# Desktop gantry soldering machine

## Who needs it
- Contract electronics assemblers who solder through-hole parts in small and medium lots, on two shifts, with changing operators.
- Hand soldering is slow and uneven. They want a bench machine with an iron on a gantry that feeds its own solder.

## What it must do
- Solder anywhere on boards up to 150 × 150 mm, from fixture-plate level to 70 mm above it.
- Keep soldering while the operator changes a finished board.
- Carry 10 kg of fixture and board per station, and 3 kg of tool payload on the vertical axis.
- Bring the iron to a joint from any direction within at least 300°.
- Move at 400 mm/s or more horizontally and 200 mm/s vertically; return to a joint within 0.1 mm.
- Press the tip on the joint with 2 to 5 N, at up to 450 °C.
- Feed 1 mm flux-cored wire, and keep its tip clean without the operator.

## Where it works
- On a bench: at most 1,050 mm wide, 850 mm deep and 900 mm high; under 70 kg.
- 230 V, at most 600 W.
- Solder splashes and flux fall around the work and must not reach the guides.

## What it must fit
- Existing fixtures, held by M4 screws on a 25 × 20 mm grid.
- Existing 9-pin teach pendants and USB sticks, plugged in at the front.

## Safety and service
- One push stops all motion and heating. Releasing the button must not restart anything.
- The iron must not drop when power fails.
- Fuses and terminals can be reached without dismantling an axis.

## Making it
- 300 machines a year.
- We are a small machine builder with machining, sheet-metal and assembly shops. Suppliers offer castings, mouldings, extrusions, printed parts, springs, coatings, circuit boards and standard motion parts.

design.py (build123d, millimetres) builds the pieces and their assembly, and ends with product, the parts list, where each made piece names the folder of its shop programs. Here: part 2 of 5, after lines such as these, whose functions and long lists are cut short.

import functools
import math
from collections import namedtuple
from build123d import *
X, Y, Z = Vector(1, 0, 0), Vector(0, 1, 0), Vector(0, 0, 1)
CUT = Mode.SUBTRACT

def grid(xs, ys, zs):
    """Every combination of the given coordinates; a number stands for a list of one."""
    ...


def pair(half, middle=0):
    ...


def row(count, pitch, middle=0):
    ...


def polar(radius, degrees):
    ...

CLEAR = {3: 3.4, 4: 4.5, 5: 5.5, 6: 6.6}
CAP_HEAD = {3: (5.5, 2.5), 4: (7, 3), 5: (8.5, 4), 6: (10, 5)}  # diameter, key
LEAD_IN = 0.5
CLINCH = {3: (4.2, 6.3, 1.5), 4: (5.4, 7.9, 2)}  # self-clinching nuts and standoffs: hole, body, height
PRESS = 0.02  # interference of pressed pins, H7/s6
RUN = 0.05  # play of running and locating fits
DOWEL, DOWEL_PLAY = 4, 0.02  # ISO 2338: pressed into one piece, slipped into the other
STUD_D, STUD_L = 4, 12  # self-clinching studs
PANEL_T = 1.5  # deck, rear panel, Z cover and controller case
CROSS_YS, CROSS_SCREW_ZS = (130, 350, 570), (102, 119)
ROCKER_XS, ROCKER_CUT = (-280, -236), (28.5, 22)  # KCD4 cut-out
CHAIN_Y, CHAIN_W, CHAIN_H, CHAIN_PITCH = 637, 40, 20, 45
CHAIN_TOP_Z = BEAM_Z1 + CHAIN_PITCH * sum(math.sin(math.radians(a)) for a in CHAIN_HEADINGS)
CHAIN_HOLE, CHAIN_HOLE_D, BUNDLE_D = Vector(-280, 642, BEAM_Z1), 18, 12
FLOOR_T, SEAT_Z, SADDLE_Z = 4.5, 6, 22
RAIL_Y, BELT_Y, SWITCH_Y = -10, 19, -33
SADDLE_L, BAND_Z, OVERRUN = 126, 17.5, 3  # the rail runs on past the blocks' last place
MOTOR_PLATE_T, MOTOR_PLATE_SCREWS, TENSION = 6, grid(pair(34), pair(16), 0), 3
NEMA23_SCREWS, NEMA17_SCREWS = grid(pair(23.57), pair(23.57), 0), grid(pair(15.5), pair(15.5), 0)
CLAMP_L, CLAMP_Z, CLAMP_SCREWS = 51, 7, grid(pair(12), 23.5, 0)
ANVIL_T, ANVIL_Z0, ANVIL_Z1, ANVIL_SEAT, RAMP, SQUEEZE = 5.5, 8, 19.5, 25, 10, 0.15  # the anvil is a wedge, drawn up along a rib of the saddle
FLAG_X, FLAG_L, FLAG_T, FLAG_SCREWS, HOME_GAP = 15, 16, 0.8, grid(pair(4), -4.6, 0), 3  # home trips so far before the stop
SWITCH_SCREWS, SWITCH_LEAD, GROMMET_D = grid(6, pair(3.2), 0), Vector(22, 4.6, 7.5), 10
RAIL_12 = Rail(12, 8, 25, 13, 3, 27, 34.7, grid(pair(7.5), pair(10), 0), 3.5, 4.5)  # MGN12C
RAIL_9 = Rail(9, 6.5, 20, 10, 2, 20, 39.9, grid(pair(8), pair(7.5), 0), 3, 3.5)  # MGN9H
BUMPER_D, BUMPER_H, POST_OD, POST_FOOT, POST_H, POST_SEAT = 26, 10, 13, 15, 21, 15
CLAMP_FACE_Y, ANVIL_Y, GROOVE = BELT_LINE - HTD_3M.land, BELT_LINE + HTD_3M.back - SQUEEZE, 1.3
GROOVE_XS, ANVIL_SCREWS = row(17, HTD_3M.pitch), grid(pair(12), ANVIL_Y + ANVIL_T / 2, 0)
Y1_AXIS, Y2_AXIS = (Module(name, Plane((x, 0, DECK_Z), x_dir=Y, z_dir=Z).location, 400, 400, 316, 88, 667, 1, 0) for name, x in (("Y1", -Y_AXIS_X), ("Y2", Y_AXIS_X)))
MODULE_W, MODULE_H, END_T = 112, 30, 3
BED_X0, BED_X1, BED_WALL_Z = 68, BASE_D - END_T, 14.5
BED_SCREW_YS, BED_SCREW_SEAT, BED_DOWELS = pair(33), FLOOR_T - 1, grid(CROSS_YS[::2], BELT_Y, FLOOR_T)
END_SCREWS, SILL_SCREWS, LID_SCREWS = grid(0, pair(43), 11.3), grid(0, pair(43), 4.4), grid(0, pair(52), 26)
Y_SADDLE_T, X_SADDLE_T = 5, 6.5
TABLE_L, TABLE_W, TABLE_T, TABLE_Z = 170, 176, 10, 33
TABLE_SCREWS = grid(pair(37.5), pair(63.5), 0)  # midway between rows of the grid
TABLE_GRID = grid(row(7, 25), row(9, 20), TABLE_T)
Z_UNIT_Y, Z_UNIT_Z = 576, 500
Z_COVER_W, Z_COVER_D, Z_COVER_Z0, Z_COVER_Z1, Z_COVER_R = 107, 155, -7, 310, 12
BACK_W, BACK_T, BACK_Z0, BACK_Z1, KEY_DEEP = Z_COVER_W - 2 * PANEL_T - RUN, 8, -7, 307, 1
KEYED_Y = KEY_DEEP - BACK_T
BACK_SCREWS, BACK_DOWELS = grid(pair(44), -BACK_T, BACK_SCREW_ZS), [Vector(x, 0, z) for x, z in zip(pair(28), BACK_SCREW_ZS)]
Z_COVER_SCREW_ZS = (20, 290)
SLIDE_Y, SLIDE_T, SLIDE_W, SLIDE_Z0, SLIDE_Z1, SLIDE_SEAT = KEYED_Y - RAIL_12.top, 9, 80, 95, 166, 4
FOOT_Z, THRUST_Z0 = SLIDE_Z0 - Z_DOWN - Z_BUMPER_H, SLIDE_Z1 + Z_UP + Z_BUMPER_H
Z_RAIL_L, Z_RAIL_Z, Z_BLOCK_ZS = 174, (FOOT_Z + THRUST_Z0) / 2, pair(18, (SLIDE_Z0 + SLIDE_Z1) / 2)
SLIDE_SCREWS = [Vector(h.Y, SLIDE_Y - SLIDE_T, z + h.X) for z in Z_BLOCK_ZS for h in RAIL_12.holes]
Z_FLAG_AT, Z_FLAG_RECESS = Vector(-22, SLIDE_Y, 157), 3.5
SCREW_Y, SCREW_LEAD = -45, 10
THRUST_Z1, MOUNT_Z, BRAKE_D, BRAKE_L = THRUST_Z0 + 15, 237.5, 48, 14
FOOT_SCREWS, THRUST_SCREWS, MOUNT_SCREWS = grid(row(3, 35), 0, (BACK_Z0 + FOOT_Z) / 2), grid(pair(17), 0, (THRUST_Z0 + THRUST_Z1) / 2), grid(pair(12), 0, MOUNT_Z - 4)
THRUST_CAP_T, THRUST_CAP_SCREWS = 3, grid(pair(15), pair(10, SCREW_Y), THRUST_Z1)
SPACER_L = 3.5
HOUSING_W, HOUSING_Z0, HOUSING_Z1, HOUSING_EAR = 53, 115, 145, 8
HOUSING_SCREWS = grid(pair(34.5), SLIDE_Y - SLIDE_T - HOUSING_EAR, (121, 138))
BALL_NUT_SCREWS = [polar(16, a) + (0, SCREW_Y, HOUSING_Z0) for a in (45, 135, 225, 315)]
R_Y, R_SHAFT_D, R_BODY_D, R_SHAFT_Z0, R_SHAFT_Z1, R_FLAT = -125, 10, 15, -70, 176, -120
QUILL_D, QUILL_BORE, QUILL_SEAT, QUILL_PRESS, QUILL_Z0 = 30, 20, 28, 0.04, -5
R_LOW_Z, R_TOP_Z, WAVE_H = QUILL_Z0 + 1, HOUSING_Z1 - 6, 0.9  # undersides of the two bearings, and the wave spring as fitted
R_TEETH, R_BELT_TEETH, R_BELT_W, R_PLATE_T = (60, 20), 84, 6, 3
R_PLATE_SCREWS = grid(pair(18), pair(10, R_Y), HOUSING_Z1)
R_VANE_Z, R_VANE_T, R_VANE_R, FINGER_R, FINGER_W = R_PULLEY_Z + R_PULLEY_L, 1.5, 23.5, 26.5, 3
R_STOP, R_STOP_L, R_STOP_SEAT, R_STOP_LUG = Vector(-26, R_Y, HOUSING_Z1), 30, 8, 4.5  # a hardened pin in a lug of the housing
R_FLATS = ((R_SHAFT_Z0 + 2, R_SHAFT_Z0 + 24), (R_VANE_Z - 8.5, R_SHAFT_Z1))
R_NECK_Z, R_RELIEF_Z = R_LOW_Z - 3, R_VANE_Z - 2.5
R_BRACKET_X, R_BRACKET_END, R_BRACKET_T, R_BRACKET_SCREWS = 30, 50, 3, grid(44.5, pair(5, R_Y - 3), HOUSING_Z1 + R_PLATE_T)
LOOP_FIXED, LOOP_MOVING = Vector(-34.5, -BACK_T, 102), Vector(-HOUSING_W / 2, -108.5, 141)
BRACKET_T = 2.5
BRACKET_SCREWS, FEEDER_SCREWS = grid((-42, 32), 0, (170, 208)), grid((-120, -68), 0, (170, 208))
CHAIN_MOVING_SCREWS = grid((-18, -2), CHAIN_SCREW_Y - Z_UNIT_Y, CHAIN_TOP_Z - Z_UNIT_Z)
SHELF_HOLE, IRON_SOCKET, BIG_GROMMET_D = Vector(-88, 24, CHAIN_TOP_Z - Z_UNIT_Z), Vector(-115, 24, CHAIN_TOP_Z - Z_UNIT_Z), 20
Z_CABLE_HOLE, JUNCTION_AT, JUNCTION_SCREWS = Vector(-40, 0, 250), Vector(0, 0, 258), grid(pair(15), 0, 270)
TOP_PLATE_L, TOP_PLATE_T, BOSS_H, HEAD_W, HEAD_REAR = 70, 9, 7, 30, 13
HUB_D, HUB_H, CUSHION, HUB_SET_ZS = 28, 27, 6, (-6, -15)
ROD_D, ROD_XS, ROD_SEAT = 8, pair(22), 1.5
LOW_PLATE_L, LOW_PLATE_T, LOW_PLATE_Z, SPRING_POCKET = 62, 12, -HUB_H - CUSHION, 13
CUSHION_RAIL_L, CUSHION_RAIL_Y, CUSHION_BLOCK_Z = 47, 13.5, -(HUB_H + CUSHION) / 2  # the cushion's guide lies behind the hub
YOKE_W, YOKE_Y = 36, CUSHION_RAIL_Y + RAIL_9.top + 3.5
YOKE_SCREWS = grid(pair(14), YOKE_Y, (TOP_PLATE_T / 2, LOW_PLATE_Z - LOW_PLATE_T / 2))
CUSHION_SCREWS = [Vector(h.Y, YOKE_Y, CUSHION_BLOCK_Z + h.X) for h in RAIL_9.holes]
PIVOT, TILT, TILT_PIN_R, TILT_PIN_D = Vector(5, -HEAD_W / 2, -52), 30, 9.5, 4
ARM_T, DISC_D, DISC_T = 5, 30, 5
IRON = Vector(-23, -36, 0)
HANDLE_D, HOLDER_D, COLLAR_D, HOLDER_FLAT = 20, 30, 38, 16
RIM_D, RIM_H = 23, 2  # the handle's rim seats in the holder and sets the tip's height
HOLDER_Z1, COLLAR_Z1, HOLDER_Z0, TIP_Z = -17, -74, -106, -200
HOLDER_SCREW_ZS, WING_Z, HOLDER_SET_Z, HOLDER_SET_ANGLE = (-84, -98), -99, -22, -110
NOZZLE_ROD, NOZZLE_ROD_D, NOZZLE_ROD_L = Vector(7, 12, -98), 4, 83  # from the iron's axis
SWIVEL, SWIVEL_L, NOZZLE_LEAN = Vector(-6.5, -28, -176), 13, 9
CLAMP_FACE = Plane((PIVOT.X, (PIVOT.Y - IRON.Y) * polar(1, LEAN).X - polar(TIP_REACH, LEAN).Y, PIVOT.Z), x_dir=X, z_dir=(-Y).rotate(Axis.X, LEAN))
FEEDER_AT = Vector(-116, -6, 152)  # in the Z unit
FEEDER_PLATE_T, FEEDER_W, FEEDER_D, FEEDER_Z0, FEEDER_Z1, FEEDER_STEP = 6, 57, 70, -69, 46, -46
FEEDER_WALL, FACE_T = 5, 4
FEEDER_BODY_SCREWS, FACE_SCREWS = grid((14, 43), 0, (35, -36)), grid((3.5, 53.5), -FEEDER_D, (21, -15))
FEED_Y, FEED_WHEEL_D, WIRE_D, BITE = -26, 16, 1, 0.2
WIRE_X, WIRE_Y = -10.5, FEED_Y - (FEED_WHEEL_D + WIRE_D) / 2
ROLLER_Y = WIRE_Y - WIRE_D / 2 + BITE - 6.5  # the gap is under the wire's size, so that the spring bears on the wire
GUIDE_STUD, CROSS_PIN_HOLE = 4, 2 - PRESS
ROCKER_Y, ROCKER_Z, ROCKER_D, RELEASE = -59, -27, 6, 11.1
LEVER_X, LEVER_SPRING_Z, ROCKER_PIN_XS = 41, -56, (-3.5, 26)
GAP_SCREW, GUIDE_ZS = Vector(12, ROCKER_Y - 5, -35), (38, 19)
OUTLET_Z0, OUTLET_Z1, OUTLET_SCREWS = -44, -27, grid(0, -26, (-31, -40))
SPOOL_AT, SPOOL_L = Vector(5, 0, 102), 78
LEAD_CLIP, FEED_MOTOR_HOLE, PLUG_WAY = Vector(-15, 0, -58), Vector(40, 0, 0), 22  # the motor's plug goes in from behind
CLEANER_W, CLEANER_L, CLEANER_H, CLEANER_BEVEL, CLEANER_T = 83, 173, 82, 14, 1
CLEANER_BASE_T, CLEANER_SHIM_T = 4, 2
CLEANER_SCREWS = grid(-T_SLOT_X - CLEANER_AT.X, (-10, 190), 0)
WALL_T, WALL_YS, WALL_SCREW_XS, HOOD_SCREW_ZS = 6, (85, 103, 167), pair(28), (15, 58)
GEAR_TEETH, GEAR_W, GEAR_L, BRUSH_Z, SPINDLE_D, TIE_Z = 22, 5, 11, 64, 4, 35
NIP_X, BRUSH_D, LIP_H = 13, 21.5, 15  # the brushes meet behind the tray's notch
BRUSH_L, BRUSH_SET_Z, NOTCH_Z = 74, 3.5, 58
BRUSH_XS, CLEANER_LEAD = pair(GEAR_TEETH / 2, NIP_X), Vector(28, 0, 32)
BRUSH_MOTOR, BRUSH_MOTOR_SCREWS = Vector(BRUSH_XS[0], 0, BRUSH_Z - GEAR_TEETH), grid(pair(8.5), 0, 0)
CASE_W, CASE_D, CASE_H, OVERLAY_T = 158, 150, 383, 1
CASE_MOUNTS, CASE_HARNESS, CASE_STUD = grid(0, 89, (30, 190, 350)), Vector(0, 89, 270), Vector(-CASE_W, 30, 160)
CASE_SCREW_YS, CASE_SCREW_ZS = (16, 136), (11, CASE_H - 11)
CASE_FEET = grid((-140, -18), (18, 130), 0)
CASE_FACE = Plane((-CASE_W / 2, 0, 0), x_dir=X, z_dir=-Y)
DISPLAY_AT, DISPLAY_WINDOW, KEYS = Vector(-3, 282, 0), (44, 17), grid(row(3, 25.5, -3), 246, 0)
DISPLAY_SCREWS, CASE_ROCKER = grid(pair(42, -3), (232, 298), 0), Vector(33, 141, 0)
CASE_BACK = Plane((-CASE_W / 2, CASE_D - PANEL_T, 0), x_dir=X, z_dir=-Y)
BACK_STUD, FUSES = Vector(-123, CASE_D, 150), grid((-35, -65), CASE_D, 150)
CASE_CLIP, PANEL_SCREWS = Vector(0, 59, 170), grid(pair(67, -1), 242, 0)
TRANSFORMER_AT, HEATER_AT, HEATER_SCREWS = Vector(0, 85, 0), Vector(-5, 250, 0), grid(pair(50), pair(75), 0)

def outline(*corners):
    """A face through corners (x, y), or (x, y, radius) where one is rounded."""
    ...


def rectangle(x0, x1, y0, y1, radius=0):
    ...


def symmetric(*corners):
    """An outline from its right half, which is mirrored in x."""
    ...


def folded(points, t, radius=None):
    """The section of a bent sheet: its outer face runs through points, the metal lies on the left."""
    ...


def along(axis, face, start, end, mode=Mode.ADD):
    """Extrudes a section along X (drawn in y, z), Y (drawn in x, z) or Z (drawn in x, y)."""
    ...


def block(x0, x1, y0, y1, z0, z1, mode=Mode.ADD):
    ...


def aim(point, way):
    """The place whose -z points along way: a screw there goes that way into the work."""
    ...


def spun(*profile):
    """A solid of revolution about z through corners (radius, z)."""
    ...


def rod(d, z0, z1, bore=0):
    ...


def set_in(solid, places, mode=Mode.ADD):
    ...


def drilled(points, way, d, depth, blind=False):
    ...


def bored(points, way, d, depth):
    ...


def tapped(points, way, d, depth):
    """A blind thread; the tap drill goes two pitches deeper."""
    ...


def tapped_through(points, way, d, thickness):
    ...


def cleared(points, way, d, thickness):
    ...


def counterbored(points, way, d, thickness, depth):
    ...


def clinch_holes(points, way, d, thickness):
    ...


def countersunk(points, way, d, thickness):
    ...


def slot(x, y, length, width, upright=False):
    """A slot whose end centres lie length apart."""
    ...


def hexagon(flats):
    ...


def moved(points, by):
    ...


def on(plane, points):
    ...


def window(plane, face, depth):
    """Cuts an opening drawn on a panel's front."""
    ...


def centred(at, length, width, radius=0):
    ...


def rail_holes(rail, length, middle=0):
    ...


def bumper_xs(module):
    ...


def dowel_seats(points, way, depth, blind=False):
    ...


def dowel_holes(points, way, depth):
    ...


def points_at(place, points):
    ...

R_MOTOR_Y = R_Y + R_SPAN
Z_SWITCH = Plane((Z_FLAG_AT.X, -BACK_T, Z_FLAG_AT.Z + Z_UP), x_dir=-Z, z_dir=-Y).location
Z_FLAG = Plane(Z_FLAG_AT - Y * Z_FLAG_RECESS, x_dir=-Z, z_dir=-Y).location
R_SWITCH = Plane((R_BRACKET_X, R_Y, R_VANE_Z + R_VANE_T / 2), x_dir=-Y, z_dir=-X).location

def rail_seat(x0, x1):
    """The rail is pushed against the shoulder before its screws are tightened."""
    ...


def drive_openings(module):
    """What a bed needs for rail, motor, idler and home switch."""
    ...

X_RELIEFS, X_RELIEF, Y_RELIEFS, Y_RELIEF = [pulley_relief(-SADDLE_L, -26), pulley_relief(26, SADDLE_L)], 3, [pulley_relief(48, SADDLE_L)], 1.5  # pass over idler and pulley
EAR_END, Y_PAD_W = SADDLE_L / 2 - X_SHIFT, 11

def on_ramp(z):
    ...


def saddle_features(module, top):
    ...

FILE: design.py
def make_carriage_bracket():
    """Joins feeder and Z unit; its shelf carries the moving end of the drag chain."""
    top = CHAIN_TOP_Z - Z_UNIT_Z
    with BuildPart() as bracket:
        along(X, folded([(CHAIN_Y + CHAIN_W / 2 + 2 - Z_UNIT_Y, top), (0, top), (0, 164)], BRACKET_T), -130, 42)
        cleared(BRACKET_SCREWS + FEEDER_SCREWS, Y, 4, BRACKET_T)
        clinch_holes(CHAIN_MOVING_SCREWS, -Z, 4, BRACKET_T)
        drilled([SHELF_HOLE], -Z, BIG_GROMMET_D, BRACKET_T)
        drilled([IRON_SOCKET], -Z, 12.2, BRACKET_T)  # GX12
    return bracket.part


# ======================================================================== Y modules and the parts that all belt axes share
def make_y_bed():
    half, rib = MODULE_W / 2, END_SCREWS[1].Y
    with BuildPart() as bed:
        along(X, symmetric((half, 0), (half, BED_WALL_Z), (half - 2.5, BED_WALL_Z), (half - 2.5, 3, 1), (rib + 3.5, 3, 1), (rib + 3.5, BED_WALL_Z, 1), (rib - 3.5, BED_WALL_Z, 1), (rib - 3.5, FLOOR_T)), BED_X0, BED_X1)
        rail_seat(BED_X0, BED_X1)
        drive_openings(Y1_AXIS)
        tapped_through(grid(bumper_xs(Y1_AXIS), RAIL_Y, SEAT_Z), -Z, 5, SEAT_Z)
        counterbored(grid(CROSS_YS, BED_SCREW_YS, FLOOR_T), -Z, 5, FLOOR_T, FLOOR_T - BED_SCREW_SEAT)
        dowel_holes(BED_DOWELS[:1], -Z, FLOOR_T)
        along(Z, slot(BED_DOWELS[1].X, BELT_Y, 2, DOWEL + DOWEL_PLAY), 0, FLOOR_T, CUT)
        for x, way in ((BED_X0, X), (BED_X1, -X)):
            tapped(moved(END_SCREWS, X * x), way, 4, 9)
            tapped(moved(SILL_SCREWS, X * x), way, 3, 8)
    return bed.part


def make_y_cover():
    half = MODULE_W / 2
    flutes = [c for y in row(4, 4, 38) for c in ((y + 0.6, MODULE_H), (y, MODULE_H - 0.3), (y - 0.6, MODULE_H))]
    with BuildPart() as cover:
        along(X, symmetric((half - 7.5, MODULE_H - 2), (half - 7.5, MODULE_H - 7.5, 1), (half, MODULE_H - 7.5), (half, MODULE_H, 1.5), *sorted(flutes, reverse=True)), BED_X0, BED_X1)
        for x, way in ((BED_X0, X), (BED_X1, -X)):
            tapped(moved(LID_SCREWS, X * x), way, 3, 8)
    return cover.part


def make_y_end_plate():
    with BuildPart() as plate:
        along(X, rectangle(-MODULE_W / 2, MODULE_W / 2, 1, MODULE_H, 1.5), 0, END_T)
        cleared(END_SCREWS, X, 4, END_T)
        cleared(LID_SCREWS + SILL_SCREWS, X, 3, END_T)
    return plate.part


def make_y_saddle():
    """Its arms dip under the cover's lips and rise beside them to the table."""
    top, (inner, outer) = SADDLE_Z + Y_SADDLE_T, pair(Y_PAD_W / 2, TABLE_SCREWS[1].Y)
    with BuildPart() as saddle:
        along(X, symmetric((42, SADDLE_Z), (42, BED_WALL_Z + 1.5, 1), (outer, BED_WALL_Z + 1.5, 1), (outer, TABLE_Z), (inner, TABLE_Z), (inner, 21.5, 1), (47.5, 21.5, 1), (47.5, top, 1)), -SADDLE_L / 2, SADDLE_L / 2)
        saddle_features(Y1_AXIS, top)
        for relief in Y_RELIEFS:
            along(Z, relief, SADDLE_Z, SADDLE_Z + Y_RELIEF, CUT)
        tapped(moved(TABLE_SCREWS, Z * TABLE_Z), -Z, 5, 10)
    return saddle.part


def make_table():
    with BuildPart() as table:
        along(Z, centred(Vector(), TABLE_L, TABLE_W, 2), 0, TABLE_T)
        tapped_through(TABLE_GRID, -Z, 4, TABLE_T)
        counterbored(moved(TABLE_SCREWS, Z * TABLE_T), -Z, 5, TABLE_T, 6)
    return table.part


def make_motor_plate():
    with BuildPart() as plate:
        along(Z, centred(Vector(), 80, 57, 3), 0, MOTOR_PLATE_T)
        bored([Vector()], Z, 38.2, MOTOR_PLATE_T)  # NEMA 23 pilot
        tapped_through(NEMA23_SCREWS + MOTOR_PLATE_SCREWS, Z, 4, MOTOR_PLATE_T)
    return plate.part


IDLER_BEARING_ZS, IDLER_CLIP_Z = (2.4, 13.4), 18.4  # above the bed's floor


def make_idler_pin():
    clip, seat = IDLER_CLIP_Z, IDLER_BEARING_ZS[0]
    with BuildPart() as pin:
        add(spun((0, -11.5), (2.3, -11.5), (3, -10.8), (3, -3.9), (2.3, -3.9), (2.3, -2.3), (3, -2.3), (3, 0), (5, 0), (5, seat - 1), (3.4, seat - 1), (3.4, seat), (2.5, seat),
                 (2.5, clip), (1.6, clip), (1.6, clip + 0.7), (2.5, clip + 0.7), (2.5, clip + 1.5), (2.2, clip + 1.8), (0, clip + 1.8)))
    return pin.part


def make_idler_spacer():
    with BuildPart() as spacer:
        add(rod(6.8, IDLER_BEARING_ZS[0] + 5, IDLER_BEARING_ZS[1], bore=5.1))
    return spacer.part


def make_stop_post():
    """The steel core of a bumper."""
    with BuildPart() as post:
        neck, r = POST_H - BUMPER_H, POST_OD / 2
        add(spun((2.6, 0), (POST_FOOT / 2 - 0.1, 0), (POST_FOOT / 2 - 0.1, neck), (r, neck), (r, POST_H - LEAD_IN), (r - LEAD_IN, POST_H), (4.5, POST_H), (4.5, POST_SEAT), (2.6, POST_SEAT)))
    return post.part


def make_belt_clamp():
    """Its grooves take eight teeth of each end of the belt."""
    with BuildPart() as clamp:
        block(-CLAMP_L / 2, CLAMP_L / 2, 20, CLAMP_FACE_Y, CLAMP_Z, SADDLE_Z)
        for x in GROOVE_XS:
            along(Z, slot(x, CLAMP_FACE_Y + 2 - GROOVE, 2, 2, upright=True), CLAMP_Z, SADDLE_Z, CUT)
        tapped(moved(CLAMP_SCREWS, Z * SADDLE_Z), -Z, 3, 7)
    return clamp.part


def make_belt_anvil():
    """Two screws draw it up the saddle's ramp, so that it squeezes the belt's ends into the clamp; 2.5 of draw are left."""
    with BuildPart() as anvil:
        along(X, outline((ANVIL_Y, ANVIL_Z0), on_ramp(ANVIL_Z0), on_ramp(ANVIL_Z1), (ANVIL_Y, ANVIL_Z1)), *pair(CLAMP_L / 2))
        tapped_through(moved(ANVIL_SCREWS, Z * ANVIL_Z1), -Z, 3, ANVIL_Z1 - ANVIL_Z0)
    return anvil.part


def make_home_flag():
    with BuildPart() as flag:
        along(X, folded([(FLAG_T / 2, -11), (FLAG_T / 2, 0), (-8.8, 0)], FLAG_T), -FLAG_L / 2, FLAG_L / 2)
        cleared(FLAG_SCREWS, -Z, 3, FLAG_T)
    return flag.part


# ======================================================================== Z and R unit
def make_z_back_plate():
    with BuildPart() as plate:
        block(-BACK_W / 2, BACK_W / 2, -BACK_T, 0, BACK_Z0, BACK_Z1)
        for z0, z1 in ((BACK_Z0, FOOT_Z), (THRUST_Z0, THRUST_Z1), (MOUNT_Z - 8, MOUNT_Z)):  # keyways that square foot, bearing block and motor mount
            block(-BACK_W / 2, BACK_W / 2, -BACK_T, KEYED_Y, z0 - RUN, z1 + RUN, CUT)
        block(*pair((RAIL_12.width + RUN) / 2), -BACK_T, KEYED_Y, FOOT_Z, THRUST_Z0, CUT)  # the rail's groove
        cleared(BACK_SCREWS, Y, 4, BACK_T)
        dowel_holes(BACK_DOWELS, -Y, BACK_T)
        tapped_through(grid(0, -BACK_T, rail_holes(RAIL_12, Z_RAIL_L, Z_RAIL_Z)) + points_at(Z_SWITCH, SWITCH_SCREWS), Y, 3, BACK_T)
        tapped_through(BRACKET_SCREWS + [LOOP_FIXED + Y * BACK_T], -Y, 4, BACK_T)
        countersunk(FOOT_SCREWS, -Y, 3, BACK_T)
        countersunk(MOUNT_SCREWS + THRUST_SCREWS, -Y, 4, BACK_T)
        drilled([Z_CABLE_HOLE], -Y, CHAIN_HOLE_D, BACK_T)
        tapped_through(JUNCTION_SCREWS, -Y, 3, BACK_T)
        for hand in (-1, 1):
            tapped(grid(hand * BACK_W / 2, -BACK_T / 2, Z_COVER_SCREW_ZS), X * -hand, 3, 6)
    return plate.part


def make_z_foot():
    half, front = BACK_W / 2 - 0.5, PANEL_T + 0.5 - Z_COVER_D
    with BuildPart() as foot:
        along(Z, symmetric((half, front, Z_COVER_R), (half, KEYED_Y)), BACK_Z0, FOOT_Z)
        along(Z, rectangle(6 - half, half - 6, R_Y + QUILL_D / 2 + 6, SCREW_Y - 14, 8.5), BACK_Z0 + 2, FOOT_Z, CUT)
        bored(grid(0, SCREW_Y, FOOT_Z), -Z, 16, 6)  # 688; its outer ring floats
        drilled(grid(0, SCREW_Y, FOOT_Z), -Z, 12, FOOT_Z - BACK_Z0)
        drilled(grid(0, R_Y, FOOT_Z), -Z, QUILL_D + 2, FOOT_Z - BACK_Z0)
        tapped(moved(FOOT_SCREWS, Y * KEYED_Y), -Y, 3, 10)
    return foot.part


def make_z_bearing_block():
    with BuildPart() as housing:
        along(Z, symmetric((24, SCREW_Y - 17, 4), (24, KEYED_Y)), THRUST_Z0, THRUST_Z1)
        bored(grid(0, SCREW_Y, THRUST_Z1), -Z, 22, 12)  # two 6900
        drilled(grid(0, SCREW_Y, THRUST_Z1), -Z, 18, THRUST_Z1 - THRUST_Z0)
        tapped(THRUST_CAP_SCREWS, -Z, 3, 7)
        tapped(moved(THRUST_SCREWS, Y * KEYED_Y), -Y, 4, 11)
    return housing.part


def make_z_bearing_cap():
    with BuildPart() as cap:
        along(Z, centred(Y * SCREW_Y, 40, 31, 4), THRUST_Z1, THRUST_Z1 + THRUST_CAP_T)
        drilled(grid(0, SCREW_Y, THRUST_Z1), Z, 18, THRUST_CAP_T)
        cleared(THRUST_CAP_SCREWS, Z, 3, THRUST_CAP_T)
    return cap.part


def make_z_motor_mount():
    with BuildPart() as mount:
        along(Z, symmetric((29, SCREW_Y - 29, 3), (29, KEYED_Y)), MOUNT_Z - 8, MOUNT_Z)
        bored(grid(0, SCREW_Y, MOUNT_Z), -Z, 38.2, 8)  # NEMA 23 pilot
        tapped_through(moved(NEMA23_SCREWS, Vector(0, SCREW_Y, MOUNT_Z)), -Z, 4, 8)
        tapped(moved(MOUNT_SCREWS, Y * KEYED_Y), -Y, 4, 11)
    return mount.part


def make_z_slide():
    half, front = SLIDE_W / 2, SLIDE_Y - SLIDE_T
    with BuildPart() as slide:
        along(Y, rectangle(-half, half, SLIDE_Z0, SLIDE_Z1, 1), front, SLIDE_Y)
        along(Y, rectangle(-SLIDE_W, Z_FLAG_AT.X + 7.5, Z_FLAG_AT.Z - 14, SLIDE_Z1 + 10, 4.5), SLIDE_Y - Z_FLAG_RECESS, SLIDE_Y, CUT)
        counterbored(SLIDE_SCREWS, Y, 3, SLIDE_T, SLIDE_SEAT)
        tapped_through(moved(HOUSING_SCREWS, Y * HOUSING_EAR), Y, 4, SLIDE_T)
        tapped_through(points_at(Z_FLAG, FLAG_SCREWS), -Y, 3, SLIDE_T)
    return slide.part


def make_r_housing():
    """Carries the ball nut, the R motor in a window, the quill and the stop pin."""
    rear, tall, half = SLIDE_Y - SLIDE_T, HOUSING_Z1 - HOUSING_Z0, HOUSING_W / 2
    front, lug = R_Y - 19, R_STOP.X - R_STOP_LUG  # the ears' screws pass beside the lug
    with BuildPart() as housing:
        along(Z, symmetric((half, front, 10), (half, rear - HOUSING_EAR, 4.2), (SLIDE_W / 2, rear - HOUSING_EAR), (SLIDE_W / 2, rear)), HOUSING_Z0, HOUSING_Z1)
        along(Z, outline((0, front), (0, R_MOTOR_Y), (-half, R_MOTOR_Y), (-half, R_Y + 10, 4.2), (lug, R_Y + 3, 4.2), (lug, front, 10)), HOUSING_Z0, HOUSING_Z1)
        along(Z, centred(Y * R_MOTOR_Y, 44, 45, 6.2), HOUSING_Z0, HOUSING_Z1, CUT)
        bored(grid(0, SCREW_Y, HOUSING_Z0), Z, 24 + RUN, tall)
        tapped(BALL_NUT_SCREWS, Z, 4, 8)
        bored(grid(0, R_Y, HOUSING_Z0), Z, QUILL_SEAT, tall)
        tapped(R_PLATE_SCREWS, -Z, 3, 8)
        dowel_seats([R_STOP], -Z, R_STOP_SEAT + 1, blind=True)
        cleared(HOUSING_SCREWS, Y, 4, HOUSING_EAR)
        tapped([LOOP_MOVING], X, 4, 8.5)
    return housing.part


def make_r_quill():
    """Pressed into the housing up to its shoulder, it takes the lower bearing down to the head."""
    r, seat = QUILL_D / 2, (QUILL_SEAT + QUILL_PRESS) / 2
    with BuildPart() as quill:
        add(spun((0, QUILL_Z0), (r - LEAD_IN, QUILL_Z0), (r, QUILL_Z0 + LEAD_IN), (r, HOUSING_Z0), (seat, HOUSING_Z0), (seat, HOUSING_Z1 - LEAD_IN), (seat - LEAD_IN, HOUSING_Z1), (0, HOUSING_Z1)))
        drilled([Z * QUILL_Z0], Z, QUILL_BORE, HOUSING_Z1 - QUILL_Z0)
        bored([Z * HOUSING_Z1], -Z, 22, HOUSING_Z1 - R_TOP_Z)  # 6900, held down by the motor plate
        bored([Z * QUILL_Z0], Z, 24, R_LOW_Z + 5 + WAVE_H - QUILL_Z0)  # 6802; a wave spring on its outer ring preloads both
    return quill.part


def make_r_motor_plate():
    top, front, rear, left = HOUSING_Z1 + R_PLATE_T, R_Y - 16, R_MOTOR_Y + 20.5, R_STOP.X - 6
    with BuildPart() as plate:
        along(Z, outline((left, front, 3), (R_BRACKET_END, front, 5), (R_BRACKET_END, R_Y + 9, 3), (22, R_Y + 9, 2), (22, rear, 3), (-22, rear, 3), (-22, R_Y + 9, 2), (left, R_Y + 9, 3)), HOUSING_Z1, top)
        drilled([R_STOP], Z, DOWEL + 1.5, R_PLATE_T)  # passes over the stop pin
        drilled(grid(0, R_Y, top), -Z, 18, R_PLATE_T)
        countersunk(moved(R_PLATE_SCREWS, Z * R_PLATE_T), -Z, 3, R_PLATE_T)
        along(Z, slot(0, R_MOTOR_Y, 2, 22.4, upright=True), HOUSING_Z1, top, CUT)  # NEMA 17 pilot; the slots tension the belt
        for p in NEMA17_SCREWS:
            along(Z, slot(p.X, R_MOTOR_Y + p.Y, 2, CLEAR[3], upright=True), HOUSING_Z1, top, CUT)
        tapped_through(R_BRACKET_SCREWS, -Z, 3, R_PLATE_T)
    return plate.part


def make_r_switch_bracket():
    low = HOUSING_Z1 + R_PLATE_T
    with BuildPart() as bracket:
        along(Y, folded([(R_BRACKET_X, R_VANE_Z + 9), (R_BRACKET_X, low), (R_BRACKET_END, low)], R_BRACKET_T), R_Y - 13, R_Y + 7)
        cleared(R_BRACKET_SCREWS, Z, 3, R_BRACKET_T)
        tapped_through(points_at(R_SWITCH, SWITCH_SCREWS), X, 3, R_BRACKET_T)
    return bracket.part


def make_r_vane():
    """The half disc shades the switch on one side of R 0 only, so the card always knows which way home lies; the finger ends the turn."""
    with BuildPart() as vane:
        with BuildSketch():
            Circle(R_VANE_R)
            add(rectangle(-FINGER_R, FINGER_R, -FINGER_R, -FINGER_W / 2), mode=CUT)
            Circle(11)
            add(rectangle(0, FINGER_R, -FINGER_W / 2, FINGER_W / 2))
            Circle(R_SHAFT_D / 2 + 0.1, mode=CUT)
            add(Rot(Z=R_FLAT) * rectangle(R_SHAFT_D / 2 - 0.45, 8, -4, 4))  # keys on the shaft's flat
        extrude(amount=R_VANE_T)
    return vane.part


def make_r_shaft():
    """Ground shaft with a DIN 471 groove under the lower bearing, an M10 x 1 end, and flats for the set screws."""
    r, body, top, relief, neck = R_SHAFT_D / 2, R_BODY_D / 2, R_SHAFT_Z1, R_RELIEF_Z, R_NECK_Z
    with BuildPart() as shaft:
        add(spun((0, R_SHAFT_Z0), (r - LEAD_IN, R_SHAFT_Z0), (r, R_SHAFT_Z0 + LEAD_IN), (r, neck), (body - LEAD_IN, neck), (body, neck + LEAD_IN),
                 (body, R_LOW_Z - 1.1), (7.15, R_LOW_Z - 1.1), (7.15, R_LOW_Z), (body, R_LOW_Z), (body, R_TOP_Z - 1), (body - 1, R_TOP_Z), (r, R_TOP_Z),
                 (r, relief), (4.3, relief), (4.3, relief + 2), (r, relief + 2), (r, top - 0.7), (r - 0.7, top), (0, top)))
        for z0, z1 in R_FLATS:
            block(r - 0.5, r + 1, -r, r, z0, z1, CUT)
    return shaft.part


def make_bearing_spacer():
    with BuildPart() as spacer:
        add(rod(13.5, 0, SPACER_L, bore=10.1))
    return spacer.part


def make_z_cover():
    half = Z_COVER_W / 2
    with BuildPart() as cover:
        along(Z, folded([(-half, 0), (-half, -Z_COVER_D), (half, -Z_COVER_D), (half, 0)], PANEL_T, Z_COVER_R), Z_COVER_Z0, Z_COVER_Z1)
        for hand in (-1, 1):
            cleared(grid(hand * half, -BACK_T / 2, Z_COVER_SCREW_ZS), X * -hand, 3, PANEL_T)
    return cover.part


def make_z_lid():
    half = Z_COVER_W / 2 - PANEL_T
    with BuildPart() as lid:
        along(Z, symmetric((half, PANEL_T - Z_COVER_D, Z_COVER_R), (half, 0)), Z_COVER_Z1 - PANEL_T, Z_COVER_Z1)
        for y in row(5, 10, SCREW_Y):  # lets the motor's heat out
            along(Z, slot(0, y, 50, 4), Z_COVER_Z1 - PANEL_T, Z_COVER_Z1, CUT)
    return lid.part


Spring = namedtuple("Spring", "wire outer coils free fitted ends")
# The cushion spring lifts 3.4 N of the head's 5.8 N, and 1.7 N at the end of the stroke: the tip presses with 2.4 to 4.1 N.
CUSHION_SPRING = Spring(0.8, 13, 8, 25, SPRING_POCKET, "closed")
PINCH_SPRING = Spring(0.8, 6.5, 9, 25, 18, "closed")


def coil(spring):
    with BuildPart() as tube:
        add(rod(spring.outer, 0, spring.fitted, bore=spring.outer - 2 * spring.wire))
    return tube.part


def make_cushion_spring():
    return coil(CUSHION_SPRING)


def make_pinch_spring():
    return coil(PINCH_SPRING)


# ======================================================================== head
CUSHION_RAIL_SCREWS = grid(0, CUSHION_RAIL_Y, rail_holes(RAIL_9, CUSHION_RAIL_L, -HUB_H / 2))


def make_head_hub():
    """A pad at the rear carries the cushion's rail in a groove."""
    pad, face = RAIL_9.width / 2 + 2, CUSHION_RAIL_Y + KEY_DEEP
    with BuildPart() as hub:
        with BuildSketch() as plan:
            Circle(HUB_D / 2)
            add(rectangle(-pad, pad, 0, face))
            fillet([v for v in plan.vertices() if abs(abs(v.X) - pad) < 1e-6 and 0 < v.Y < face - 1], 3.2)
        extrude(amount=-HUB_H)
        block(*pair((RAIL_9.width + RUN) / 2), CUSHION_RAIL_Y, face, -HUB_H, 0, CUT)
        bored([Vector()], -Z, R_SHAFT_D + 0.02, HUB_H)
        tapped_through(CUSHION_RAIL_SCREWS, -Y, 3, CUSHION_RAIL_Y)
        tapped_through([polar(HUB_D / 2, R_FLAT) + Z * z for z in HUB_SET_ZS], -polar(1, R_FLAT), 4, HUB_D / 2)
    return hub.part


def make_head_yoke():
    """Ties the two plates to the cushion's block, which its channel locates."""
    with BuildPart() as yoke:
        block(*pair(YOKE_W / 2), HEAD_REAR, YOKE_Y, LOW_PLATE_Z - LOW_PLATE_T, TOP_PLATE_T)
        block(*pair((RAIL_9.block_w + RUN) / 2), HEAD_REAR, CUSHION_RAIL_Y + RAIL_9.top, LOW_PLATE_Z - LOW_PLATE_T, TOP_PLATE_T, CUT)
        cleared(YOKE_SCREWS + CUSHION_SCREWS, -Y, 3, YOKE_Y - HEAD_REAR)
    return yoke.part


def yoke_threads(above):
    tapped([Vector(p.X, HEAD_REAR, p.Z) for p in YOKE_SCREWS if (p.Z > 0) == above], -Y, 3, 7)


def make_head_top_plate():
    with BuildPart() as plate:
        along(Z, rectangle(*pair(TOP_PLATE_L / 2), -HEAD_W / 2, HEAD_REAR, 2), 0, TOP_PLATE_T)
        add(rod(20, TOP_PLATE_T, TOP_PLATE_T + BOSS_H))
        drilled([Vector()], Z, R_SHAFT_D + 1, TOP_PLATE_T + BOSS_H)
        drilled([Vector()], Z, CUSHION_SPRING.outer + 0.5, SPRING_POCKET)
        yoke_threads(above=True)
        bored(grid(ROD_XS, 0, 0), Z, ROD_D, ROD_SEAT)
        cleared(grid(ROD_XS, 0, 0), Z, 5, TOP_PLATE_T)
    return plate.part


def make_head_low_plate():
    half, under = LOW_PLATE_L / 2, LOW_PLATE_Z - LOW_PLATE_T
    with BuildPart() as plate:
        along(Y, outline((-half, LOW_PLATE_Z), (-half, under), (PIVOT.X - 12, under, 4.5), (PIVOT.X - 12, PIVOT.Z - 11, 10), (PIVOT.X + 7.5, PIVOT.Z - 11, 8), (PIVOT.X + 7.5, under, 4.2), (half, under), (half, LOW_PLATE_Z)), -HEAD_W / 2, HEAD_REAR)
        split(bisect_by=CLAMP_FACE, keep=Keep.BOTTOM)
        bored(grid(ROD_XS, 0, LOW_PLATE_Z), -Z, ROD_D, ROD_SEAT)
        counterbored(grid(ROD_XS, 0, under), Z, 5, LOW_PLATE_T, 5.5)
        yoke_threads(above=False)
        tapped([CLAMP_FACE.origin], -CLAMP_FACE.z_dir, 5, 12)
        drilled(on(CLAMP_FACE, [Y * TILT_PIN_R]), -CLAMP_FACE.z_dir, TILT_PIN_D - PRESS, 7.5, blind=True)
    return plate.part


ROD_Z0, ROD_L = LOW_PLATE_Z - ROD_SEAT, 2 * ROD_SEAT - LOW_PLATE_Z


def make_guide_rod():
    """Spaces and ties the head's two plates beside the hub."""
    r = (ROD_D - RUN) / 2
    with BuildPart() as bar:
        add(spun((0, 0), (r - 0.3, 0), (r, 0.3), (r, ROD_L - 0.3), (r - 0.3, ROD_L), (0, ROD_L)))
        tapped([Vector()], Z, 5, 10)
        tapped([Z * ROD_L], -Z, 5, 10)
    return bar.part


def make_tilt_arm():
    """Swings about the clamp screw; a pin in the curved slot ends its travel."""
    face, low = PIVOT.Y - ARM_T, HOLDER_SCREW_ZS[1] - 7
    with BuildPart() as arm:
        along(Y, outline((PIVOT.X + 14, PIVOT.Z + 14, 13), (PIVOT.X - 14, PIVOT.Z + 14, 8), (IRON.X - 8, PIVOT.Z - 6, 8), (IRON.X - 8, low, 4), (IRON.X + 17, low, 4), (IRON.X + 17, PIVOT.Z - 14, 5), (PIVOT.X + 14, PIVOT.Z - 14, 13)), face, PIVOT.Y)
        drilled([PIVOT], -Y, 5.3, ARM_T)
        with BuildSketch(Plane.XZ.offset(-PIVOT.Y)):
            SlotArc(Edge.make_circle(TILT_PIN_R, Plane((PIVOT.X, PIVOT.Z, 0)), 90 - TILT, 90), TILT_PIN_D + 2 * RUN)
        extrude(amount=ARM_T, mode=CUT)
        cleared(grid(IRON.X, face, HOLDER_SCREW_ZS), Y, 4, ARM_T)
    return arm.part


def make_tilt_disc():
    r = DISC_D / 2
    with BuildPart() as disc:
        add(spun((CLEAR[5] / 2, 0), (r, 0), (r, DISC_T - 1), (r - 1, DISC_T), (CLEAR[5] / 2, DISC_T)))
    return disc.part


def make_iron_holder():
    bore, r, collar = HANDLE_D / 2 + RUN, HOLDER_D / 2, COLLAR_D / 2
    with BuildPart() as holder:
        add(spun((bore, HOLDER_Z0), (collar - 0.5, HOLDER_Z0), (collar, HOLDER_Z0 + 0.5), (collar, COLLAR_Z1 - 1), (collar - 1, COLLAR_Z1), (r, COLLAR_Z1), (r, HOLDER_Z1 - 0.5), (r - 0.5, HOLDER_Z1), (bore, HOLDER_Z1)))
        bored([Z * HOLDER_Z1], -Z, RIM_D + 0.5, RIM_H)
        block(-collar, collar, HOLDER_FLAT, collar, HOLDER_Z0, COLLAR_Z1, CUT)
        tapped_through(grid(0, HOLDER_FLAT, HOLDER_SCREW_ZS), -Y, 4, HOLDER_FLAT)
        tapped_through([Vector(collar, 0, WING_Z)], -X, 4, COLLAR_D)
        tapped_through([polar(r, HOLDER_SET_ANGLE) + Z * HOLDER_SET_Z], -polar(1, HOLDER_SET_ANGLE), 4, r)
        drilled([Vector(NOZZLE_ROD.X, NOZZLE_ROD.Y, HOLDER_Z0)], Z, NOZZLE_ROD_D - PRESS, NOZZLE_ROD.Z - HOLDER_Z0 + 1, blind=True)
    return holder.part


def pin(d, length, lead=0.3):
    return spun((0, 0), (d / 2 - lead, 0), (d / 2, lead), (d / 2, length - lead), (d / 2 - lead, length), (0, length))


def make_nozzle_rod():
    with BuildPart() as bar:
        add(pin(NOZZLE_ROD_D, NOZZLE_ROD_L))
    return bar.part


NOZZLE_ROD_X = IRON.X + NOZZLE_ROD.X - SWIVEL.X  # in the nozzle block

def make_nozzle_block():
    with BuildPart() as clamp:
        along(Y, rectangle(NOZZLE_ROD_X - 8, 6, -5, 5, 2), 0, 8)
        drilled([Vector(NOZZLE_ROD_X, 4, 5)], -Z, NOZZLE_ROD_D + 0.1, 10)
        tapped_through([Vector(NOZZLE_ROD_X - 8, 4, 0)], X, 3, 8)
        cleared([Vector()], Y, 4, 8)
    return clamp.part


def make_nozzle_swivel():
    """z points to the front, and the nozzle lies along y."""
    with BuildPart() as swivel:
        add(pin(10, SWIVEL_L, LEAD_IN))
        drilled([Vector(0, 5, 8)], -Y, 4.1, 10)
        tapped([Vector()], Z, 4, 5.5)
        tapped_through([Vector(5, 0, 8)], -X, 3, 5)
    return swivel.part


# ======================================================================== wire feeder
FEED_MOTOR_SCREWS = [Vector(0, FEED_Y + p.X, p.Y) for p in NEMA17_SCREWS]


def make_feeder_plate():
    with BuildPart() as plate:
        along(Y, rectangle(-19, 60, -74, 119, 1), 0, FEEDER_PLATE_T)
        countersunk(moved(FEEDER_BODY_SCREWS, Y * FEEDER_PLATE_T), -Y, 4, FEEDER_PLATE_T)
        tapped_through(moved(FEEDER_SCREWS, -FEEDER_AT), -Y, 4, FEEDER_PLATE_T)
        cleared(grid((-14.5, 55.5), 0, 114), Y, 4, FEEDER_PLATE_T)
        cleared([SPOOL_AT], Y, 5, FEEDER_PLATE_T)
        tapped_through([LEAD_CLIP], Y, 4, FEEDER_PLATE_T)
        bored([FEED_MOTOR_HOLE + Y * FEEDER_PLATE_T], -Y, PLUG_WAY, FEEDER_PLATE_T)
    return plate.part


def make_feeder_body():
    """The motor lies in a pocket from the right, the release lever in one from the front."""
    with BuildPart() as body:
        along(X, outline((0, FEEDER_Z0), (0, FEEDER_Z1), (-FEEDER_D, FEEDER_Z1), (-FEEDER_D, FEEDER_STEP), (FEEDER_STEP, FEEDER_STEP), (FEEDER_STEP, FEEDER_Z0)), 0, FEEDER_W)
        along(X, rectangle(FEED_Y - 22, FEED_Y + 22, -22, 22, 7.2), FEEDER_WALL, FEEDER_W, CUT)
        along(Y, rectangle(7, 49, FEEDER_STEP - 10, -20, 4.2), -FEEDER_D, ROCKER_Y + 9, CUT)
        bored([Y * FEED_Y], X, 22.1, FEEDER_WALL)  # NEMA 17 pilot
        countersunk(FEED_MOTOR_SCREWS, X, 3, FEEDER_WALL)
        drilled([Vector(0, ROCKER_Y, ROCKER_Z)], X, ROCKER_D, FEEDER_W)
        drilled(grid(0, WIRE_Y, GUIDE_ZS[0]), X, GUIDE_STUD - PRESS, 6, blind=True)
        drilled(grid(0, WIRE_Y, GUIDE_ZS[1]), X, GUIDE_STUD - PRESS, FEEDER_WALL)
        tapped(OUTLET_SCREWS, X, 3, 7)
        tapped(FACE_SCREWS, Y, 3, 6.5)
        tapped(FEEDER_BODY_SCREWS, -Y, 4, 8)
        drilled([Vector(LEVER_X, FEEDER_STEP, LEVER_SPRING_Z)], Y, PINCH_SPRING.outer + 0.5, 8)
        drilled([FEED_MOTOR_HOLE], -Y, PLUG_WAY, 4)
    return body.part


def make_feeder_face():
    back, front = -FEEDER_D, -FEEDER_D - FACE_T
    with BuildPart() as face:
        along(X, outline((back, FEEDER_STEP), (back, FEEDER_Z1), (front + 2, FEEDER_Z1), (front, FEEDER_Z1 - 2), (front, FEEDER_STEP + 2), (front + 2, FEEDER_STEP)), 0, FEEDER_W)
        along(Y, rectangle(LEVER_X - 7, LEVER_X + 7, FEEDER_Z0, -30, 2.2), front, back, CUT)
        cleared(FACE_SCREWS, -Y, 3, FACE_T)
        tapped_through([Vector(GAP_SCREW.X, back, GAP_SCREW.Z)], -Y, 4, FACE_T)
    return face.part


def make_release_lever():
    right = LEVER_X + 4
    with BuildPart() as lever:
        along(Y, outline((7.3, ROCKER_Z + 5, 4), (7.3, ROCKER_Z - 12), (LEVER_X - 4.5, ROCKER_Z - 12, 4.2), (LEVER_X - 4.5, FEEDER_Z0), (right + 0.5, FEEDER_Z0), (right + 0.5, ROCKER_Z - 5, 2.2), (48.7, ROCKER_Z - 5), (48.7, ROCKER_Z + 5, 4)), ROCKER_Y - 5, ROCKER_Y + 5)
        drilled([Vector(7, ROCKER_Y, ROCKER_Z)], X, ROCKER_D, 42)
        drilled([Vector(ROCKER_PIN_XS[1], ROCKER_Y - 5, ROCKER_Z)], Y, CROSS_PIN_HOLE, 10)
        drilled([Vector(LEVER_X, ROCKER_Y + 5, LEVER_SPRING_Z)], -Y, PINCH_SPRING.outer + 0.5, 2)
    return lever.part


def make_rocker_shaft():
    """z runs from its left end."""
    with BuildPart() as shaft:
        add(pin(ROCKER_D - RUN, FEEDER_W + 5))
        drilled(grid(0, -ROCKER_D, [x + 6 for x in ROCKER_PIN_XS]), Y, 2, 2 * ROCKER_D)
    return shaft.part


def make_pinch_arm():
    reach = Vector(ROLLER_Y - ROCKER_Y, -ROCKER_Z)
    with BuildPart() as arm:
        with BuildSketch(Plane.YZ.offset(-6)):
            with Locations(Vector(ROCKER_Y, ROCKER_Z) + reach / 2):
                SlotCenterToCenter(reach.length, 10, rotation=X.get_angle(reach))
        extrude(amount=5.5)
        set_in(rod(6.5, 0, 2), [aim((-6, ROLLER_Y, 0), X)])
        drilled([Vector(-6, ROCKER_Y, ROCKER_Z)], X, ROCKER_D, 6)
        tapped_through([Vector(-8, ROLLER_Y, 0)], X, 4, 8)
        drilled([Vector(ROCKER_PIN_XS[0], ROCKER_Y - 5, ROCKER_Z)], Y, CROSS_PIN_HOLE, 12)
    return arm.part


def make_feed_wheel():
    """Knurled rim and a hub with a set screw; z runs from the hub's end."""
    r = FEED_WHEEL_D / 2
    with BuildPart() as wheel:
        add(spun((2.51, 0), (6.2, 0), (6.5, 0.3), (6.5, 6.3), (7.2, 7), (r, 7), (r, 11.7), (r - 0.3, 12), (2.51, 12)))
        tapped_through([Vector(6.5, 0, 4)], -X, 3, 6.5)
    return wheel.part


def make_wire_guide():
    stud = GUIDE_STUD / 2
    with BuildPart() as guide:
        add(spun((0, -4.5), (stud - 0.3, -4.5), (stud, -4.2), (stud, 0), (4.5, 0), (4.5, 15.5), (4, 16), (0, 16)))
        drilled([Vector(0, 4.5, -WIRE_X)], -Y, 2, 9)
    return guide.part


def make_outlet_block():
    with BuildPart() as outlet:
        block(-17, 0, WIRE_Y - 5.5, WIRE_Y + 13.5, OUTLET_Z0, OUTLET_Z1)
        drilled([Vector(WIRE_X, WIRE_Y, OUTLET_Z1)], -Z, 4.1, OUTLET_Z1 - OUTLET_Z0)
        tapped_through([Vector(-17, WIRE_Y, (OUTLET_Z0 + OUTLET_Z1) / 2)], X, 3, 17 + WIRE_X)
        counterbored(moved(OUTLET_SCREWS, X * -17), X, 3, 17, 3)
    return outlet.part


def make_spool_pin():
    with BuildPart() as spindle:
        add(spun((0, 0), (12, 0), (12.5, 0.5), (12.5, 5), (11.5, 6), (6, 6), (6, SPOOL_L - 0.5), (5.5, SPOOL_L), (0, SPOOL_L)))
        tapped([Vector()], Z, 5, 12)
        tapped([Z * SPOOL_L], -Z, 5, 12)
    return spindle.part


def make_spool_collar():
    with BuildPart() as collar:
        add(spun((CLEAR[5] / 2, 0), (7.5, 0), (7.5, 5), (6.5, 6), (CLEAR[5] / 2, 6)))
    return collar.part


# ======================================================================== tip cleaner
WALL_SCREWS = grid(WALL_SCREW_XS, [y + WALL_T / 2 for y in WALL_YS], 0)
HOOD_SCREW_YS = (WALL_YS[0] + WALL_T / 2, WALL_YS[2] + WALL_T / 2)


def make_cleaner_shim():
    with BuildPart() as shim:
        along(Z, rectangle(-48, 2, -19, 199, 2), -CLEANER_BASE_T - CLEANER_SHIM_T, -CLEANER_BASE_T)
        cleared(moved(CLEANER_SCREWS, Z * -CLEANER_BASE_T), -Z, 4, CLEANER_SHIM_T)
    return shim.part


def make_cleaner_base():
    with BuildPart() as base:
        along(Z, rectangle(-48, 48, -19, 199, 2), -CLEANER_BASE_T, 0)
        cleared(CLEANER_SCREWS, -Z, 4, CLEANER_BASE_T)
        countersunk(moved(WALL_SCREWS, Z * -CLEANER_BASE_T), Z, 3, CLEANER_BASE_T)
    return base.part


def cleaner_wall():
    """The outline that the three walls share, and the threads for their screws from below."""
    half, top, bevel = CLEANER_W / 2 - CLEANER_T - RUN, CLEANER_H - CLEANER_T - 0.3, CLEANER_BEVEL - 0.3
    along(Y, symmetric((half, 0), (half, top - bevel, 3), (half - bevel, top, 3)), 0, WALL_T)
    tapped(grid(WALL_SCREW_XS, WALL_T / 2, 0), Z, 3, 7)
    return half


def hood_threads(half):
    for hand in (-1, 1):
        tapped(grid(hand * half, WALL_T / 2, HOOD_SCREW_ZS), X * -hand, 3, 6)


def make_cleaner_bulkhead():
    with BuildPart() as wall:
        hood_threads(cleaner_wall())
        bored(grid(BRUSH_XS, 0, BRUSH_Z), Y, 7, WALL_T)
        countersunk([Vector(0, WALL_T, TIE_Z)], -Y, 3, WALL_T)
    return wall.part


def make_cleaner_motor_wall():
    with BuildPart() as wall:
        cleaner_wall()
        bored(grid(BRUSH_XS, 0, BRUSH_Z), Y, 7, WALL_T)
        drilled([BRUSH_MOTOR], Y, 7.1, WALL_T)
        countersunk(moved(BRUSH_MOTOR_SCREWS, BRUSH_MOTOR), Y, 3, WALL_T)
    return wall.part


def make_cleaner_rear_wall():
    with BuildPart() as wall:
        hood_threads(cleaner_wall())
        drilled([CLEANER_LEAD], Y, GROMMET_D, WALL_T)
    return wall.part


def make_cleaner_hood():
    half, knee = CLEANER_W / 2, CLEANER_H - CLEANER_BEVEL
    with BuildPart() as hood:
        along(Y, folded([(half, 0.3), (half, knee), (half - CLEANER_BEVEL, CLEANER_H), (CLEANER_BEVEL - half, CLEANER_H), (-half, knee), (-half, 0.3)], CLEANER_T), WALL_YS[0] - 1.5, CLEANER_L + 1.5)
        for hand in (-1, 1):
            cleared(grid(hand * half, HOOD_SCREW_YS, HOOD_SCREW_ZS), X * -hand, 3, CLEANER_T)
    return hood.part


def make_cleaner_tray():
    """Catches the dross; it draws out to the front once its screw is undone."""
    half, knee, t = CLEANER_W / 2, CLEANER_H - CLEANER_BEVEL, CLEANER_T
    tab, notch, rear = half - 2 * t - 1, NIP_X, WALL_YS[0] - 2
    with BuildPart() as tray:
        along(Y, folded([(CLEANER_BEVEL - half, CLEANER_H), (-half, knee), (-half, 0), (half, 0), (half, knee), (half - CLEANER_BEVEL, CLEANER_H)], t), 3 * t, rear - 3 * t)
        along(X, folded([(rear - 3 * t, 0), (rear, 0), (rear, LIP_H)], t), -tab, tab)  # keeps the dross in
        along(X, folded([(0, 4 * t), (0, 0), (3 * t, 0)], t), -tab, tab)
        along(Y, outline((-tab, 3 * t), (tab, 3 * t), (half, 3 * t), (half, knee), (half - CLEANER_BEVEL, CLEANER_H), (notch + 12, CLEANER_H), (notch + 12, NOTCH_Z, 11.9), (notch - 12, NOTCH_Z, 11.9), (notch - 12, CLEANER_H),
                         (CLEANER_BEVEL - half, CLEANER_H), (-half, knee), (-half, 3 * t)), 0, t)
        cleared([Z * TIE_Z], Y, 3, t)
    return tray.part


TIE_L = WALL_YS[0] - CLEANER_T


def make_tie_rod():
    with BuildPart() as bar:
        add(pin(6, TIE_L))
        tapped([Vector()], Z, 3, 8)
        tapped([Z * TIE_L], -Z, 3, 8)
    return bar.part


SPINDLE_Y0 = 6
SPINDLE_L = WALL_YS[1] + WALL_T - SPINDLE_Y0


def make_brush_spindle():
    with BuildPart() as spindle:
        add(pin(SPINDLE_D, SPINDLE_L))
    return spindle.part


GEAR_BACKLASH = 0.15


def make_brush_gear():
    """Module 1, 20 degrees; z runs from the toothed end."""
    pitch_r = GEAR_TEETH / 2
    base, root, tip = pitch_r * math.cos(math.radians(20)), pitch_r - 1.25, pitch_r + 1
    roll = lambda r: math.degrees(math.sqrt(r * r - base * base) / base - math.acos(base / r))
    half = lambda r: math.degrees((math.pi / 2 - GEAR_BACKLASH) / 2 / pitch_r) + roll(pitch_r) - roll(max(r, base))
    radii, step, edges = (base, pitch_r, tip), 360 / GEAR_TEETH, []
    for k in range(GEAR_TEETH):
        a = k * step
        edges += [Edge.make_line(polar(root, a - half(root)), polar(base, a - half(base))), Edge.make_three_point_arc(*(polar(r, a - half(r)) for r in radii)),
                  Edge.make_three_point_arc(polar(tip, a - half(tip)), polar(tip, a), polar(tip, a + half(tip))),
                  Edge.make_three_point_arc(*(polar(r, a + half(r)) for r in radii[::-1])), Edge.make_line(polar(base, a + half(base)), polar(root, a + half(root))),
                  Edge.make_three_point_arc(polar(root, a + half(root)), polar(root, a + step / 2), polar(root, a + step - half(root)))]
    with BuildPart() as gear:
        along(Z, Face(Wire(edges)), 0, GEAR_W)
        add(rod(14, GEAR_W, GEAR_L))
        drilled([Vector()], Z, SPINDLE_D + 0.02, GEAR_L)
        tapped_through([Vector(7, 0, GEAR_L - 3)], -X, 3, 7)
    return gear.part


# ======================================================================== temperature controller
def case_front_openings(plane, depth, wings=0):
    window(plane, centred(DISPLAY_AT, *DISPLAY_WINDOW, 1), depth)
    window(plane, centred(CASE_ROCKER, ROCKER_CUT[1], ROCKER_CUT[0] + wings, 1), depth)
    drilled(on(plane, KEYS), Y, 13, depth)


def make_controller_case():
    with BuildPart() as case:
        along(Z, folded([(-CASE_W, CASE_D), (-CASE_W, 0), (0, 0), (0, CASE_D)], PANEL_T), 0, CASE_H)
        case_front_openings(CASE_FACE, PANEL_T)
        clinch_holes(on(CASE_FACE, DISPLAY_SCREWS + PANEL_SCREWS), Y, 3, PANEL_T)
        cleared(CASE_MOUNTS, -X, 5, PANEL_T)
        drilled(moved(CASE_MOUNTS, X * -CASE_W), X, 10, PANEL_T)  # for the key
        drilled([CASE_HARNESS], -X, BIG_GROMMET_D, PANEL_T)
        drilled([CASE_STUD], X, STUD_D, PANEL_T)
        drilled([CASE_CLIP], -X, STUD_D, PANEL_T)
        for x, way in ((0, -X), (-CASE_W, X)):
            cleared(grid(x, CASE_SCREW_YS, CASE_SCREW_ZS), way, 3, PANEL_T)
        for z in row(5, 10, 75) + row(5, 10, 300):  # vents
            along(X, slot(CASE_D / 2, z, 80, 4), -CASE_W, PANEL_T - CASE_W, CUT)
    return case.part


def make_controller_back():
    """Rear wall, floor and lid in one; the case is screwed to four flanges."""
    t, front = PANEL_T, 2 * PANEL_T + 0.2
    x0, x1 = t + RUN - CASE_W, -t - RUN
    with BuildPart() as back:
        along(X, folded([(front, 0), (CASE_D, 0), (CASE_D, CASE_H), (front, CASE_H)], t), x0 + 2 * t + 1.5, x1 - 2 * t - 1.5)
        block(x0, x1, CASE_D - t, CASE_D, 20, CASE_H - 20)
        along(Y, folded([(x0, 17), (x0, 0), (x1, 0), (x1, 17)], t), front, CASE_D - 2 * t - 2)
        along(Y, folded([(x1, CASE_H - 17), (x1, CASE_H), (x0, CASE_H), (x0, CASE_H - 17)], t), front, CASE_D - 2 * t - 2)
        for x, way in ((x1, -X), (x0, X)):
            clinch_holes(grid(x, CASE_SCREW_YS, CASE_SCREW_ZS), way, 3, t)
        clinch_holes(CASE_FEET, Z, 3, t)
        clinch_holes(on(CASE_BACK, moved(HEATER_SCREWS, HEATER_AT)), Y, 3, t)
        cleared(on(CASE_BACK, [TRANSFORMER_AT]), Y, 6, t)
        drilled([BACK_STUD], -Y, STUD_D, t)
        drilled(FUSES, -Y, 12.2, t)
    return back.part


def make_controller_panel():
    with BuildPart() as panel:
        along(Y, rectangle(4.5 - CASE_W, -6, 1.5, CASE_H - 4, 1), -OVERLAY_T, 0)
        case_front_openings(CASE_FACE.offset(OVERLAY_T), OVERLAY_T, wings=1.5)
        cleared(on(CASE_FACE, PANEL_SCREWS), -Y, 3, OVERLAY_T)
    return panel.part


# ======================================================================== bought parts, to their catalogue sizes
def shank(d, length, top=0):
    return [(d / 2, top), (d / 2, 0.12 * d - length), (0.38 * d, -length), (0, -length)]


@functools.cache
def make_cap_screw(d, length):  # ISO 4762
    head, key = CAP_HEAD[d]
    with BuildPart() as screw:
        add(spun((0, d), (0.45 * head, d), (head / 2, 0.9 * d), (head / 2, 0), *shank(d, length)))
        along(Z, hexagon(key), 0.45 * d, d, CUT)
    return screw.part


@functools.cache
def make_button_screw(d, length):  # ISO 7380
    with BuildPart() as screw:
        add(spun((0, 0.55 * d), (0.62 * d, 0.55 * d, 0.5 * d), (0.95 * d, 0.08 * d), (0.95 * d, 0), *shank(d, length)))
        along(Z, hexagon(0.5 * d + 0.5), 0.2 * d, d, CUT)
    return screw.part


@functools.cache
def make_flat_screw(d, length):  # ISO 10642
    with BuildPart() as screw:
        add(spun((0, 0), (1.12 * d, 0), *shank(d, length, -0.62 * d)))
        along(Z, hexagon(0.5 * d + 0.5), -0.44 * d, 0, CUT)
    return screw.part


@functools.cache
def make_set_screw(d, length):  # ISO 4026
    with BuildPart() as screw:
        add(spun((0, 0), *shank(d, length)))
        along(Z, hexagon(d / 2), -0.5 * d, 0, CUT)
    return screw.part


@functools.cache
def make_nut(d, flats, height):
    with BuildPart() as nut:
        along(Z, hexagon(flats), 0, height)
        add(spun((d / 2, 0), (flats / 2, 0), (0.58 * flats, 0.2 * height), (0.58 * flats, 0.8 * height), (flats / 2, height), (d / 2, height)), mode=Mode.INTERSECT)
    return nut.part


def make_lock_nut():  # ISO 10511, M3
    with BuildPart() as nut:
        add(make_nut(3, 5.5, 2.4))
        add(spun((1.5, 2.4), (2.6, 2.4), (2.2, 4), (1.5, 4)))
    return nut.part


@functools.cache
def make_clinch_nut(d):
    seat, body, height = CLINCH[d]
    with BuildPart() as nut:
        add(spun((d / 2, -0.9), (seat / 2, -0.9), (seat / 2, 0), (body / 2, 0), (body / 2, height), (d / 2, height)))
    return nut.part


@functools.cache
def make_ring(outside, bore, length):  # bushes, standoffs, pins and bearing rings
    with BuildPart() as ring:
        add(rod(outside, 0, length, bore))
    return ring.part


BEARINGS = {"685": (5, 11, 5), "688": (8, 16, 5), "624": (4, 13, 5), "6900": (10, 22, 6), "6802": (15, 24, 5)}


def make_inner_ring(size):
    bore, outside, width = BEARINGS[size]
    return make_ring(bore + 0.32 * (outside - bore), bore, width)


def make_outer_ring(size):
    bore, outside, width = BEARINGS[size]
    return make_ring(outside, bore + 0.37 * (outside - bore), width)


def make_clip(groove, outside, t):  # DIN 6799 and DIN 471
    with BuildPart() as clip:
        add(rod(outside, 0, t, groove))
        along(Z, outline((0, 0), (-outside, 0.6 * outside), (-outside, -0.6 * outside)), 0, t, CUT)
    return clip.part


def make_rubber_foot(d, height, screw, seat):
    with BuildPart() as foot:
        add(spun((CLEAR[screw] / 2, 0), (d / 2, 0), (0.44 * d, height), (screw * 1.1, height), (screw * 1.1, seat), (CLEAR[screw] / 2, seat)))
    return foot.part
